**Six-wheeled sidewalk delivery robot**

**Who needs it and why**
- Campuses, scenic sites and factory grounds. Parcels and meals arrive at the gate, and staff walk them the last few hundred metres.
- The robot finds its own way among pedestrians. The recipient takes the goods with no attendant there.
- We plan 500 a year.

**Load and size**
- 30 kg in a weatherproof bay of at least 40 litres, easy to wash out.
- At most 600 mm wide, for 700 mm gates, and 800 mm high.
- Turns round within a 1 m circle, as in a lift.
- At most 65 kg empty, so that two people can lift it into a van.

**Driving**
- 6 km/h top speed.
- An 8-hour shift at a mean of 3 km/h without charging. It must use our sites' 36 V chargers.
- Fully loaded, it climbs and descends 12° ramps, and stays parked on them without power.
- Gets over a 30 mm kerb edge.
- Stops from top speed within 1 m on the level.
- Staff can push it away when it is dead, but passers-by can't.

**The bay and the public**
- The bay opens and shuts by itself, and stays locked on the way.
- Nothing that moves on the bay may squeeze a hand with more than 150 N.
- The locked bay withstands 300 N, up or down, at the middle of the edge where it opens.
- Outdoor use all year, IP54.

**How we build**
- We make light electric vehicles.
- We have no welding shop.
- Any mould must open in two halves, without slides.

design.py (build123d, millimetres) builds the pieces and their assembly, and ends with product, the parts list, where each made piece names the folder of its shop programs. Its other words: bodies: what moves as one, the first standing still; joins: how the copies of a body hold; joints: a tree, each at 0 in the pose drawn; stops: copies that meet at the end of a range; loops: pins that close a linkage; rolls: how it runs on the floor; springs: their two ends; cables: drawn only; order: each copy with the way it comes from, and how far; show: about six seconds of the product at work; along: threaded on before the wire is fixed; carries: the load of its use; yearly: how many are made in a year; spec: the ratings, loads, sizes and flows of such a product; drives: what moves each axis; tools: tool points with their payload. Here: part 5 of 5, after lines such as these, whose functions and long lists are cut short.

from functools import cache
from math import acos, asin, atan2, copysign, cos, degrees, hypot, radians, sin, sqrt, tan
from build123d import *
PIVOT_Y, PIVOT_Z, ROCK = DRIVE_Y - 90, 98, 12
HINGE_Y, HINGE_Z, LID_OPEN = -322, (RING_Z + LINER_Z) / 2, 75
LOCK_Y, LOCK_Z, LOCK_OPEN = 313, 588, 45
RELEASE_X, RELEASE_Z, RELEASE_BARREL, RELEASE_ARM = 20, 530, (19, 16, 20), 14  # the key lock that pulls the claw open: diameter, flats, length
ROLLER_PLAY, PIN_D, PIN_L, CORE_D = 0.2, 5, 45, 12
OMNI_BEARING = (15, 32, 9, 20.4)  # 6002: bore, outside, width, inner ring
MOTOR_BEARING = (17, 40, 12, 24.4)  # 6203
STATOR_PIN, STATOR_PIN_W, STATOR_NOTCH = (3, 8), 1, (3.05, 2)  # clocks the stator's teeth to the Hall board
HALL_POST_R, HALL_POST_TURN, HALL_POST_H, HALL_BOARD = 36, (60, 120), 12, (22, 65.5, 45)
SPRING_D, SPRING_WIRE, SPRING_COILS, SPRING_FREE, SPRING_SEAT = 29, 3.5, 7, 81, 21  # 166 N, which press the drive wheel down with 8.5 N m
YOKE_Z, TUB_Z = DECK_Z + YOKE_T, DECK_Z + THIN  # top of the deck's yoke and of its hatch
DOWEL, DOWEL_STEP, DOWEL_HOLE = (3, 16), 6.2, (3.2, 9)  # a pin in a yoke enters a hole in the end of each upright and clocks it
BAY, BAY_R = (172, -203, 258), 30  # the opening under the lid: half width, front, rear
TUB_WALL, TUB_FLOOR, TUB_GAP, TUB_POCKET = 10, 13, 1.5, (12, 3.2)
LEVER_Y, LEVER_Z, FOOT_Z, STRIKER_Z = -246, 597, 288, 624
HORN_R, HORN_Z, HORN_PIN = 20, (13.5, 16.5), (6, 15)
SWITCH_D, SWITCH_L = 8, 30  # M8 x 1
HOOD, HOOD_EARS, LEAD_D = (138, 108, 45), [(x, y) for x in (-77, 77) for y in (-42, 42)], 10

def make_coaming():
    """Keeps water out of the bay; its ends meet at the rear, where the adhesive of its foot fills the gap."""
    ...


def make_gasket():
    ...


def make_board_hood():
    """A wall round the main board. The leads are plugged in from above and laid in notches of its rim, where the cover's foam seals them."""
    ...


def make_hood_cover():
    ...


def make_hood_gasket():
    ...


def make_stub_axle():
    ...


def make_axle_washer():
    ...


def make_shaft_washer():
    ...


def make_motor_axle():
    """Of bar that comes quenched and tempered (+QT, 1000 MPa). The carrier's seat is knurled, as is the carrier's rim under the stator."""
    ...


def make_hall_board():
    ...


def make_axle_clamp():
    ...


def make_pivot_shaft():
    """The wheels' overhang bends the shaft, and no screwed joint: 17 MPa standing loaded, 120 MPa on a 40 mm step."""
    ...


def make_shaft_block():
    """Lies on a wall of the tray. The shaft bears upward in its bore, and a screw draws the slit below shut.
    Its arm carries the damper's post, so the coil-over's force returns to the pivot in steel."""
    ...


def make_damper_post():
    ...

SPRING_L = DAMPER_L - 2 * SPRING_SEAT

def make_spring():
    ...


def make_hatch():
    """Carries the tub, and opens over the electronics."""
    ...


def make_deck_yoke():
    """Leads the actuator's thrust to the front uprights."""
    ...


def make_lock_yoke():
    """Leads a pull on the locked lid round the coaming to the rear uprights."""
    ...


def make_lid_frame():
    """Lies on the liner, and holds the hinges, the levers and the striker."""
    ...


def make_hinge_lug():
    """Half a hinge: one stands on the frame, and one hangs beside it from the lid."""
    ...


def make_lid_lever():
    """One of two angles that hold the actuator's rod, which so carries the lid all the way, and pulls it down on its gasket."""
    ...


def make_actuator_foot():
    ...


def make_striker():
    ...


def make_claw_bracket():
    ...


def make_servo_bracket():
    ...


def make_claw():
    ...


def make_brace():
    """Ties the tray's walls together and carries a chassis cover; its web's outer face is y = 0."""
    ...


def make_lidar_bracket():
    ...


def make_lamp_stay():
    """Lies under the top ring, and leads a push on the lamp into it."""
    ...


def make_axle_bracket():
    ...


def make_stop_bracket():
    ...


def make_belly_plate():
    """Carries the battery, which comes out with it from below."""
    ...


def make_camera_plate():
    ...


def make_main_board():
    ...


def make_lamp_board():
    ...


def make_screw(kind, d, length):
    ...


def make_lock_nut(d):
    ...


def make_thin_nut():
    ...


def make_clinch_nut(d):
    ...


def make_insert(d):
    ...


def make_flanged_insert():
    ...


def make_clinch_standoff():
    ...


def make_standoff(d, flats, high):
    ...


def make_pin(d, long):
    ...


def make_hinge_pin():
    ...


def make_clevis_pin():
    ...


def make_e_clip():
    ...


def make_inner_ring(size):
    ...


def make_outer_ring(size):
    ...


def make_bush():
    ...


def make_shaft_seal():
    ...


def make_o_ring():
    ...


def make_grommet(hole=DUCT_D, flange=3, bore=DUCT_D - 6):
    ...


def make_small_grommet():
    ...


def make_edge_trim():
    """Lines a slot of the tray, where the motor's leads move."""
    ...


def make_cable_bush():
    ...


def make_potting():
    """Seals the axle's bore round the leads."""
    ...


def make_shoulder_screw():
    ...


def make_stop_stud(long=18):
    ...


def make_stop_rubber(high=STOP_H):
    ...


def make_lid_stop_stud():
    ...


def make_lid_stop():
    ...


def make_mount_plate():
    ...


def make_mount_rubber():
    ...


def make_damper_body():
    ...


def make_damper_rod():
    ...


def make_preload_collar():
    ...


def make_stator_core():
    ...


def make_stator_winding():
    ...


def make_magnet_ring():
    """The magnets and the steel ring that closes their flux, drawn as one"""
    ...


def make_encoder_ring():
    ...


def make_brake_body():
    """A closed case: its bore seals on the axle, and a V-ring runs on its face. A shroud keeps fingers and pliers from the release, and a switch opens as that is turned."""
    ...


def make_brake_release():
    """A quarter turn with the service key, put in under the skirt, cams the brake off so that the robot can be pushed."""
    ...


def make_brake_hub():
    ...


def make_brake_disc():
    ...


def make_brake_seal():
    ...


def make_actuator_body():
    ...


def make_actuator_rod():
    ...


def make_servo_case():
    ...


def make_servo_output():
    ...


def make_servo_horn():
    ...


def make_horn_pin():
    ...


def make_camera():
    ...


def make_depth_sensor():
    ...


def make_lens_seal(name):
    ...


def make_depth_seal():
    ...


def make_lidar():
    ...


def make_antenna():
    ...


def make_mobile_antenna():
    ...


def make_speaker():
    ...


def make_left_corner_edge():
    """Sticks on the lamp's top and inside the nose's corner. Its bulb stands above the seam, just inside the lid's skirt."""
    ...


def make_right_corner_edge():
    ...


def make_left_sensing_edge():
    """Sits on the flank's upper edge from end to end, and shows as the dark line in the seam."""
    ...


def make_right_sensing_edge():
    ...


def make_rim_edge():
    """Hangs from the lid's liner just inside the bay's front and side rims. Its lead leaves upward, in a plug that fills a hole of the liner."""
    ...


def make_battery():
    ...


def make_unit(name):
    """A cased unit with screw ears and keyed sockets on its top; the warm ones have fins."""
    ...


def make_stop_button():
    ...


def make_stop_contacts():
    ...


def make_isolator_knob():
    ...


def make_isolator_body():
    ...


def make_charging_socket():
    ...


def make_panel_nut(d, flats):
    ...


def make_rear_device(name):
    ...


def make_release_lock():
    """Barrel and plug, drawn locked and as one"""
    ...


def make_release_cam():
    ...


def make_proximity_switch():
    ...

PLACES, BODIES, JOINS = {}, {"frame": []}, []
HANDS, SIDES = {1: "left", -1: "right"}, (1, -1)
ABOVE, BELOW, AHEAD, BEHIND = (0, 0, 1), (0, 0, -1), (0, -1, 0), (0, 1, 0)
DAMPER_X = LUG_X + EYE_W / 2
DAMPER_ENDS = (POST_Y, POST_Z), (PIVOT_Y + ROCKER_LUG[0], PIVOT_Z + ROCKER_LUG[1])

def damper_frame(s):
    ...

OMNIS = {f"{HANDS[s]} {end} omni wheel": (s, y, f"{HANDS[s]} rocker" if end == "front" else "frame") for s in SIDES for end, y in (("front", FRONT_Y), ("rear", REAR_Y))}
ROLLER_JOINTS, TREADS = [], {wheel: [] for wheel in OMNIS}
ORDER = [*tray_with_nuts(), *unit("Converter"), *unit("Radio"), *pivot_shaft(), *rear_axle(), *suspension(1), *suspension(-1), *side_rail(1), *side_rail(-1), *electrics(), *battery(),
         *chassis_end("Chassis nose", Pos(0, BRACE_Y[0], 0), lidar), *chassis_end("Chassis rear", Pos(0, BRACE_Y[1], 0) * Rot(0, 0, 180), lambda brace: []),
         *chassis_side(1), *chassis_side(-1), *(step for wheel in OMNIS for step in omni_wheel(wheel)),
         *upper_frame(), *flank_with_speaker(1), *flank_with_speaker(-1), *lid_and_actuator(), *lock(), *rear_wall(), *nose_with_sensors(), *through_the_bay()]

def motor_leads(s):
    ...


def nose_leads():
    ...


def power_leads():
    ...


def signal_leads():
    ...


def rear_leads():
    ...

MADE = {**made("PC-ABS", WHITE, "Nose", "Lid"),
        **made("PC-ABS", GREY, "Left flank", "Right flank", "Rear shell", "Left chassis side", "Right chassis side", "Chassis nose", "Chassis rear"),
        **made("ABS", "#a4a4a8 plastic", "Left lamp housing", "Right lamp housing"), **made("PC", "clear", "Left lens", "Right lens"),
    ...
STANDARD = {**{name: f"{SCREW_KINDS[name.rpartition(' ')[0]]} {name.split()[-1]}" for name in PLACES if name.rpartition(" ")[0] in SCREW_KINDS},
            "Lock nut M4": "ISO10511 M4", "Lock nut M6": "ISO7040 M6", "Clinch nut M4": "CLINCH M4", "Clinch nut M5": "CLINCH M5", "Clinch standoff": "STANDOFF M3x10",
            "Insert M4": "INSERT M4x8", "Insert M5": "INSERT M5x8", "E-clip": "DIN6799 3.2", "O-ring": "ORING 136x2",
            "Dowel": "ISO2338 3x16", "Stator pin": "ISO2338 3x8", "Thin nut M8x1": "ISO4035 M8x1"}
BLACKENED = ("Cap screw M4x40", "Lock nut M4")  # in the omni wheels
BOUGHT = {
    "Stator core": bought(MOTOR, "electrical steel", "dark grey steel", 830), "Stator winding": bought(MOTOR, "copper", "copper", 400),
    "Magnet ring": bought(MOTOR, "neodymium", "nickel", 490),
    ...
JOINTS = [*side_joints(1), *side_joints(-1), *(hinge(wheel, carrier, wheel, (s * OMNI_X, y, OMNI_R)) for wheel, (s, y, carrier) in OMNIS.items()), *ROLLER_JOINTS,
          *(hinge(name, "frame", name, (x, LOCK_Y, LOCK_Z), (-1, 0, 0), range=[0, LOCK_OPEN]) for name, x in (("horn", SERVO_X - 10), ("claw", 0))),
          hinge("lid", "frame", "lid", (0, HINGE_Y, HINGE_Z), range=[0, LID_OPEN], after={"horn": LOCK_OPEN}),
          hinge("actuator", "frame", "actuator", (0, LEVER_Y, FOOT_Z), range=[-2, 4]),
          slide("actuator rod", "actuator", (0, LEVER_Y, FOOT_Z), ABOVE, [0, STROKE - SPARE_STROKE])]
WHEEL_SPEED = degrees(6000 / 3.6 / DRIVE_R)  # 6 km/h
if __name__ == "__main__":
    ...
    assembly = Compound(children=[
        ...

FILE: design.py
        *[place * make_brace() for place in PLACES["Brace"]],  # Brace
        *[place * make_lidar_bracket() for place in PLACES["Lidar bracket"]],  # Lidar bracket
        *[place * make_lamp_stay() for place in PLACES["Lamp stay"]],  # Lamp stay
        *[place * make_hatch() for place in PLACES["Hatch"]],  # Hatch
        *[place * make_belly_plate() for place in PLACES["Belly plate"]],  # Belly plate
        *[place * make_camera_plate() for place in PLACES["Camera plate"]],  # Camera plate
        *[place * make_claw_bracket() for place in PLACES["Claw bracket"]],  # Claw bracket
        *[place * make_servo_bracket() for place in PLACES["Servo bracket"]],  # Servo bracket
        *[place * make_lid_lever() for place in PLACES["Lid lever"]],  # Lid lever
        *[place * make_actuator_foot() for place in PLACES["Actuator foot"]],  # Actuator foot
        *[place * make_striker() for place in PLACES["Striker"]],  # Striker
        *[place * make_axle_washer() for place in PLACES["Axle washer"]],  # Axle washer
        *[place * make_spring() for place in PLACES["Spring"]],  # Spring
        *[place * make_stub_axle() for place in PLACES["Stub axle"]],  # Stub axle
        *[place * make_damper_post() for place in PLACES["Damper post"]],  # Damper post
        *[place * make_pivot_shaft() for place in PLACES["Pivot shaft"]],  # Pivot shaft
        *[place * make_shaft_block() for place in PLACES["Shaft block"]],  # Shaft block
        *[place * make_shaft_washer() for place in PLACES["Shaft washer"]],  # Shaft washer
        *[place * make_motor_axle() for place in PLACES["Motor axle"]],  # Motor axle
        *[place * make_axle_clamp() for place in PLACES["Axle clamp"]],  # Axle clamp
        *[place * make_axle_bracket() for place in PLACES["Axle bracket"]],  # Axle bracket
        *[place * make_stop_bracket() for place in PLACES["Stop bracket"]],  # Stop bracket
        *[place * make_deck_yoke() for place in PLACES["Deck yoke"]],  # Deck yoke
        *[place * make_lock_yoke() for place in PLACES["Lock yoke"]],  # Lock yoke
        *[place * make_hinge_lug() for place in PLACES["Hinge lug"]],  # Hinge lug
        *[place * make_claw() for place in PLACES["Claw"]],  # Claw
        *[place * make_main_board() for place in PLACES["Main board"]],  # Main board
        *[place * make_lamp_board() for place in PLACES["Lamp board"]],  # Lamp board
        *[place * make_hall_board() for place in PLACES["Hall board"]],  # Hall board
        *[place * make_board_hood() for place in PLACES["Board hood"]],  # Board hood
        *[place * make_hood_cover() for place in PLACES["Hood cover"]],  # Hood cover
        *[place * make_coaming() for place in PLACES["Coaming"]],  # Coaming
        *[place * make_lid_frame() for place in PLACES["Lid frame"]],  # Lid frame
        *[place * make_stator_core() for place in PLACES["Stator core"]],  # Stator core
        *[place * make_stator_winding() for place in PLACES["Stator winding"]],  # Stator winding
        *[place * make_magnet_ring() for place in PLACES["Magnet ring"]],  # Magnet ring
        *[place * make_encoder_ring() for place in PLACES["Encoder ring"]],  # Encoder ring
        *[place * make_brake_body() for place in PLACES["Brake body"]],  # Brake body

        *[place * make_brake_disc() for place in PLACES["Brake disc"]],  # Brake disc
        *[place * make_brake_hub() for place in PLACES["Brake hub"]],  # Brake hub
        *[place * make_brake_release() for place in PLACES["Brake release"]],  # Brake release
        *[place * make_brake_seal() for place in PLACES["Brake seal"]],  # Brake seal
        *[place * make_shaft_seal() for place in PLACES["Shaft seal"]],  # Shaft seal
        *[place * make_standoff(3, 5.5, HALL_POST_H) for place in PLACES["Hall post"]],  # Hall post
        *[place * make_standoff(4, 7, HOOD[2]) for place in PLACES["Hood post"]],  # Hood post
        *[place * make_bush() for place in PLACES["Bush"]],  # Bush
        *[place * make_damper_body() for place in PLACES["Damper body"]],  # Damper body
        *[place * make_damper_rod() for place in PLACES["Damper rod"]],  # Damper rod
        *[place * make_preload_collar() for place in PLACES["Preload collar"]],  # Preload collar
        *[place * make_shoulder_screw() for place in PLACES["Shoulder screw"]],  # Shoulder screw
        *[place * make_stop_stud() for place in PLACES["Stop stud"]],  # Stop stud
        *[place * make_stop_rubber() for place in PLACES["Stop rubber"]],  # Stop rubber
        *[place * make_lid_stop_stud() for place in PLACES["Lid stop stud"]],  # Lid stop stud
        *[place * make_lid_stop() for place in PLACES["Lid stop"]],  # Lid stop
        *[place * make_mount_plate() for place in PLACES["Mount plate"]],  # Mount plate
        *[place * make_mount_rubber() for place in PLACES["Mount rubber"]],  # Mount rubber
        *[place * make_hinge_pin() for place in PLACES["Hinge pin"]],  # Hinge pin
        *[place * make_clevis_pin() for place in PLACES["Clevis pin"]],  # Clevis pin
        *[place * make_pin(PIN_D, PIN_L) for place in PLACES["Roller pin"]],  # Roller pin
        *[place * make_pin(*DOWEL) for place in PLACES["Dowel"]],  # Dowel
        *[place * make_pin(*STATOR_PIN) for place in PLACES["Stator pin"]],  # Stator pin
        *[place * make_grommet() for place in PLACES["Grommet"]],  # Grommet
        *[place * make_small_grommet() for place in PLACES["Small grommet"]],  # Small grommet
        *[place * make_edge_trim() for place in PLACES["Edge trim"]],  # Edge trim
        *[place * make_potting() for place in PLACES["Potting"]],  # Potting
        *[place * make_cable_bush() for place in PLACES["Cable bush"]],  # Cable bush
        *[place * make_gasket() for place in PLACES["Gasket"]],  # Gasket
        *[place * make_hood_gasket() for place in PLACES["Hood gasket"]],  # Hood gasket
        *[place * make_lens_seal("Lens seal") for place in PLACES["Lens seal"]],  # Lens seal
        *[place * make_lens_seal("Middle lens seal") for place in PLACES["Middle lens seal"]],  # Middle lens seal
        *[place * make_depth_seal() for place in PLACES["Depth seal"]],  # Depth seal
        *[place * make_left_sensing_edge() for place in PLACES["Left sensing edge"]],  # Left sensing edge
        *[place * make_right_sensing_edge() for place in PLACES["Right sensing edge"]],  # Right sensing edge
        *[place * make_left_corner_edge() for place in PLACES["Left corner edge"]],  # Left corner edge
        *[place * make_right_corner_edge() for place in PLACES["Right corner edge"]],  # Right corner edge
        *[place * make_rim_edge() for place in PLACES["Rim edge"]],  # Rim edge
        *[place * make_actuator_body() for place in PLACES["Actuator body"]],  # Actuator body
        *[place * make_actuator_rod() for place in PLACES["Actuator rod"]],  # Actuator rod
        *[place * make_servo_case() for place in PLACES["Servo case"]],  # Servo case
        *[place * make_servo_output() for place in PLACES["Servo output"]],  # Servo output
        *[place * make_servo_horn() for place in PLACES["Servo horn"]],  # Servo horn
        *[place * make_horn_pin() for place in PLACES["Horn pin"]],  # Horn pin
        *[place * make_battery() for place in PLACES["Battery"]],  # Battery
        *[place * make_unit("Computer") for place in PLACES["Computer"]],  # Computer
        *[place * make_unit("Motor driver") for place in PLACES["Motor driver"]],  # Motor driver
        *[place * make_unit("Contactor") for place in PLACES["Contactor"]],  # Contactor
        *[place * make_unit("Precharge resistor") for place in PLACES["Precharge resistor"]],  # Precharge resistor
        *[place * make_unit("Fuse holder") for place in PLACES["Fuse holder"]],  # Fuse holder
        *[place * make_unit("Fuse block") for place in PLACES["Fuse block"]],  # Fuse block
        *[place * make_unit("Converter") for place in PLACES["Converter"]],  # Converter
        *[place * make_unit("Radio") for place in PLACES["Radio"]],  # Radio
        *[place * make_antenna() for place in PLACES["Antenna"]],  # Antenna
        *[place * make_mobile_antenna() for place in PLACES["Mobile antenna"]],  # Mobile antenna
        *[place * make_lidar() for place in PLACES["Lidar"]],  # Lidar
        *[place * make_camera() for place in PLACES["Camera"]],  # Camera
        *[place * make_depth_sensor() for place in PLACES["Depth sensor"]],  # Depth sensor
        *[place * make_speaker() for place in PLACES["Speaker"]],  # Speaker
        *[place * make_proximity_switch() for place in PLACES["Proximity switch"]],  # Proximity switch
        *[place * make_proximity_switch() for place in PLACES["Lid switch"]],  # Lid switch
        *[place * make_rear_device("Tail lamp") for place in PLACES["Tail lamp"]],  # Tail lamp
        *[place * make_rear_device("Sonar") for place in PLACES["Sonar"]],  # Sonar
        *[place * make_rear_device("Rear camera") for place in PLACES["Rear camera"]],  # Rear camera
        *[place * make_panel_nut(22, 27) for place in PLACES["Panel nut"]],  # Panel nut
        *[place * make_release_lock() for place in PLACES["Release lock"]],  # Release lock
        *[place * make_panel_nut(RELEASE_BARREL[0], 22) for place in PLACES["Release nut"]],  # Release nut
        *[place * make_release_cam() for place in PLACES["Release cam"]],  # Release cam
        *[place * make_stop_button() for place in PLACES["Stop button"]],  # Stop button
        *[place * make_stop_contacts() for place in PLACES["Stop contacts"]],  # Stop contacts
        *[place * make_isolator_knob() for place in PLACES["Isolator knob"]],  # Isolator knob
        *[place * make_isolator_body() for place in PLACES["Isolator body"]],  # Isolator body
        *[place * make_charging_socket() for place in PLACES["Charging socket"]],  # Charging socket
        *[place * make_panel_nut(16, 19) for place in PLACES["Socket nut"]],  # Socket nut
        *[place * make_inner_ring(OMNI_BEARING) for place in PLACES["Bearing 6002 inner ring"]],  # Bearing 6002 inner ring
        *[place * make_outer_ring(OMNI_BEARING) for place in PLACES["Bearing 6002 outer ring"]],  # Bearing 6002 outer ring
        *[place * make_inner_ring(MOTOR_BEARING) for place in PLACES["Bearing 6203 inner ring"]],  # Bearing 6203 inner ring
        *[place * make_outer_ring(MOTOR_BEARING) for place in PLACES["Bearing 6203 outer ring"]],  # Bearing 6203 outer ring
        *[place * make_screw("ISO7380", 3, 6) for place in PLACES["Button screw M3x6"]],  # Button screw M3x6
        *[place * make_screw("ISO7380", 3, 8) for place in PLACES["Button screw M3x8"]],  # Button screw M3x8
        *[place * make_screw("ISO7380", 4, 8) for place in PLACES["Button screw M4x8"]],  # Button screw M4x8
        *[place * make_screw("ISO7380", 4, 10) for place in PLACES["Button screw M4x10"]],  # Button screw M4x10
        *[place * make_screw("ISO7380", 4, 12) for place in PLACES["Button screw M4x12"]],  # Button screw M4x12
        *[place * make_screw("ISO7380", 4, 30) for place in PLACES["Button screw M4x30"]],  # Button screw M4x30
        *[place * make_screw("ISO7380", 5, 10) for place in PLACES["Button screw M5x10"]],  # Button screw M5x10
        *[place * make_screw("ISO7380", 5, 12) for place in PLACES["Button screw M5x12"]],  # Button screw M5x12
        *[place * make_screw("ISO7380", 5, 16) for place in PLACES["Button screw M5x16"]],  # Button screw M5x16
        *[place * make_screw("ISO7380", 5, 20) for place in PLACES["Button screw M5x20"]],  # Button screw M5x20
        *[place * make_screw("ISO4762", 2, 6) for place in PLACES["Cap screw M2x6"]],  # Cap screw M2x6
        *[place * make_screw("ISO4762", 4, 40) for place in PLACES["Cap screw M4x40"]],  # Cap screw M4x40
        *[place * make_screw("ISO4762", 5, 16) for place in PLACES["Cap screw M5x16"]],  # Cap screw M5x16
        *[place * make_screw("ISO4762", 5, 20) for place in PLACES["Cap screw M5x20"]],  # Cap screw M5x20
        *[place * make_screw("ISO4762", 5, 25) for place in PLACES["Cap screw M5x25"]],  # Cap screw M5x25
        *[place * make_screw("ISO4762", 5, 35) for place in PLACES["Cap screw M5x35"]],  # Cap screw M5x35
        *[place * make_screw("ISO4762", 6, 16) for place in PLACES["Cap screw M6x16"]],  # Cap screw M6x16
        *[place * make_screw("ISO4762", 6, 35) for place in PLACES["Cap screw M6x35"]],  # Cap screw M6x35
        *[place * make_screw("ISO4762", 8, 12) for place in PLACES["Cap screw M8x12"]],  # Cap screw M8x12
        *[place * make_screw("ISO4762", 8, 16) for place in PLACES["Cap screw M8x16"]],  # Cap screw M8x16
        *[place * make_screw("ISO4762", 8, 25) for place in PLACES["Cap screw M8x25"]],  # Cap screw M8x25
        *[place * make_screw("ISO4762", 8, 35) for place in PLACES["Cap screw M8x35"]],  # Cap screw M8x35
        *[place * make_screw("ISO4762", 8, 120) for place in PLACES["Cap screw M8x120"]],  # Cap screw M8x120
        *[place * make_clinch_nut(4) for place in PLACES["Clinch nut M4"]],  # Clinch nut M4
        *[place * make_clinch_nut(5) for place in PLACES["Clinch nut M5"]],  # Clinch nut M5
        *[place * make_clinch_nut(SWITCH_D) for place in PLACES["Clinch nut M8x1"]],  # Clinch nut M8x1
        *[place * make_clinch_standoff() for place in PLACES["Clinch standoff"]],  # Clinch standoff
        *[place * make_e_clip() for place in PLACES["E-clip"]],  # E-clip
        *[place * make_insert(4) for place in PLACES["Insert M4"]],  # Insert M4
        *[place * make_insert(5) for place in PLACES["Insert M5"]],  # Insert M5
        *[place * make_flanged_insert() for place in PLACES["Flanged insert M4"]],  # Flanged insert M4
        *[place * make_lock_nut(4) for place in PLACES["Lock nut M4"]],  # Lock nut M4
        *[place * make_lock_nut(6) for place in PLACES["Lock nut M6"]],  # Lock nut M6
        *[place * make_thin_nut() for place in PLACES["Thin nut M8x1"]],  # Thin nut M8x1
        *[place * make_o_ring() for place in PLACES["O-ring"]],  # O-ring
        *[place * make_screw("TAPPING", 2.2, 6.5) for place in PLACES["Tapping screw 2.2x6.5"]],  # Tapping screw 2.2x6.5
        *[place * make_screw("TAPPING", 2.9, 9.5) for place in PLACES["Tapping screw 2.9x9.5"]],  # Tapping screw 2.9x9.5
    ])

product = {
    "name": "Six-wheeled sidewalk delivery robot",
    "yearly": 500,
    "pieces": {**MADE, **BOUGHT, **{name: {"bought": size, **({"finish": "blackened steel"} if name in BLACKENED else {})} for name, size in STANDARD.items()}},
    "bodies": BODIES,
    "joins": JOINS,
    "joints": JOINTS,
    "stops": [*({"joint": f"{HANDS[s]} rocker", "at": at, "between": [f"{HANDS[s].title()} rocker-1", f"Stop rubber-{2 * k + n}"]} for k, s in enumerate(SIDES) for n, at in ((1, -ROCK), (2, ROCK))),
              {"joint": "lid", "at": 0, "between": ["Lid liner-1", "Lid stop-1"]}],
    "loops": [*({"between": [f"{HANDS[s]} damper rod", f"{HANDS[s]} rocker"], "at": [s * DAMPER_X, *DAMPER_ENDS[1]], "axis": [1, 0, 0]} for s in SIDES),
              {"between": ["actuator rod", "lid"], "at": [0, LEVER_Y, LEVER_Z], "axis": [1, 0, 0]},
              {"between": ["horn", "claw"], "at": [0, LOCK_Y, LOCK_Z - HORN_R], "axis": [1, 0, 0]}],
    "springs": [{"copy": f"Spring-{k}", "from": [f"{HANDS[s]} damper", list((damper_frame(s) * Pos(0, 0, SPRING_SEAT)).position)],
                 "to": [f"{HANDS[s]} damper rod", list((damper_frame(s) * Pos(0, 0, SPRING_SEAT + SPRING_L)).position)]} for k, s in enumerate(SIDES, 1)],
    "drives": [*({"joint": f"{HANDS[s]} drive wheel", "by": [f"Stator core-{k}", f"Magnet ring-{k}"], "rated": 12, "peak": 25, "speed": WHEEL_SPEED, "brake": True} for k, s in enumerate(SIDES, 1)),
               {"joint": "lid", "by": ["Actuator body-1", "Actuator rod-1"], "rated": 22, "peak": 22, "speed": 19, "brake": True},  # 400 N on the shortest lever, 55; its brake is its self-locking gear, behind the clutch
               {"joint": "horn", "by": ["Servo case-1", "Servo output-1"], "rated": 0.65, "peak": 2, "speed": 375}],
    "tools": [{"on": "Tub-1", "at": [0, (BAY[1] + BAY[2]) / 2, TUB_Z + TUB_FLOOR], "payload_kg": 30}],
    "carries": [{"on": ["Tub-1"], "newtons": 300}],
    "rolls": {"along": list(AHEAD), "wheels": [*([f"{HANDS[s]} drive wheel", f"Tyre-{k}"] for k, s in enumerate(SIDES, 1)), *([wheel, *TREADS[wheel]] for wheel in OMNIS)]},
    # Supply rails
    #   36 V, 40 A: battery > fuse > isolator > contactor > motor driver, on 6 mm2 wire; the charging socket goes through a 10 A fuse to the battery's protection board.
    #     100 ohm across the contactor charge the driver's capacitors with 0.4 A at most; the contactor closes once the driver reports 90% of the pack's voltage.
    #   12 V, 10 A: converter, tapped ahead of the contactor through a 7.5 A fuse > main board > computer, brakes, contactor coil, actuator, and lamps with switches, a fuse each.
    #   5 V, 3 A and 3.3 V, 0.5 A: made on the main board for the servo, the speakers' amplifier and the controller.
    # Drivers and inputs
    #   Hub motors (15 A, peak 30 A): motor driver, by three cores of 2.5 mm2 and a Hall cable through each hollow axle; the Hall boards also carry the encoders.
    #   Brakes (1 A each to open, then pulsed to 3 W), contactor coil (0.25 A), head lamps (40 mA each): a MOSFET each on the main board. Tail lamps (20 mA each): always lit.
    #   Brake releases: their two NC switches lie in series in the driver's enable, so that the robot can't drive with a brake latched open; the controller reads that loop.
    #   Lid actuator (2 A): two reversing relays on the main board. It is pinned to the lid and lowers it all the way onto its stops; a finger unloads it, which shows in its current.
    #     Sensing edges line both seams from the brow guard to the tail, and one hangs under the lid inside the bay's front and side rims. Either sign reverses it.
    #     Both relays released short the motor, so that the lid stops within some 0.05 s.
    #   Lock servo (2.5 A): pulse output. The claw turns only when the lid's switch sees the liner, and the robot drives only when the claw's switch sees it locked.
    #   Speakers: amplifier. Motor driver: CAN and a wired enable.
    #   Stop button: one contact feeds the contactor coil, the other the driver's enable, the brakes and the actuator's relays; either alone cuts the drives.
    #     The contactor's auxiliary contact shows the main board a weld.
    #   Lidar, cameras, depth sensor, sonars and radio: computer; both antennas go to the radio.
    "cables": [*power_leads(), *signal_leads(), *motor_leads(1), *motor_leads(-1), *nose_leads(), *rear_leads()],
    "order": ORDER,
    "show": [{"light": True, "seconds": 0.3}, {"move": {"roll": 600}, "seconds": 1.7}, {"move": {"horn": LOCK_OPEN}, "seconds": 0.4}, {"move": {"lid": LID_OPEN}, "seconds": 1.5},
             {"move": {"lid": 0}, "seconds": 1.2}, {"move": {"horn": 0}, "seconds": 0.4}, {"move": {"roll": 0}, "seconds": 1.2}],
    # A shift at a mean 3 km/h takes 52 W for the electrics and 19 W to drive: 8 h on 80% of the pack. On dry paving it climbs 20 mm at a crawl and 40 mm with a run-up of 1 m/s.
    # It enters, climbs and leaves 15 degrees where the tyres' friction is 0.5 or more. On the level the brakes stop it from 6 km/h within 0.5 m.
    # Downhill the inertial unit limits its speed: 6 km/h to 5 degrees, falling to 2 km/h at 15 degrees, from which it stops within 0.6 m.
    "spec": {"grams": 55000, "size": [740, 506, 716], "volts": 36, "ip": 54, "run_hours": 8, "use": "outdoor"},
}
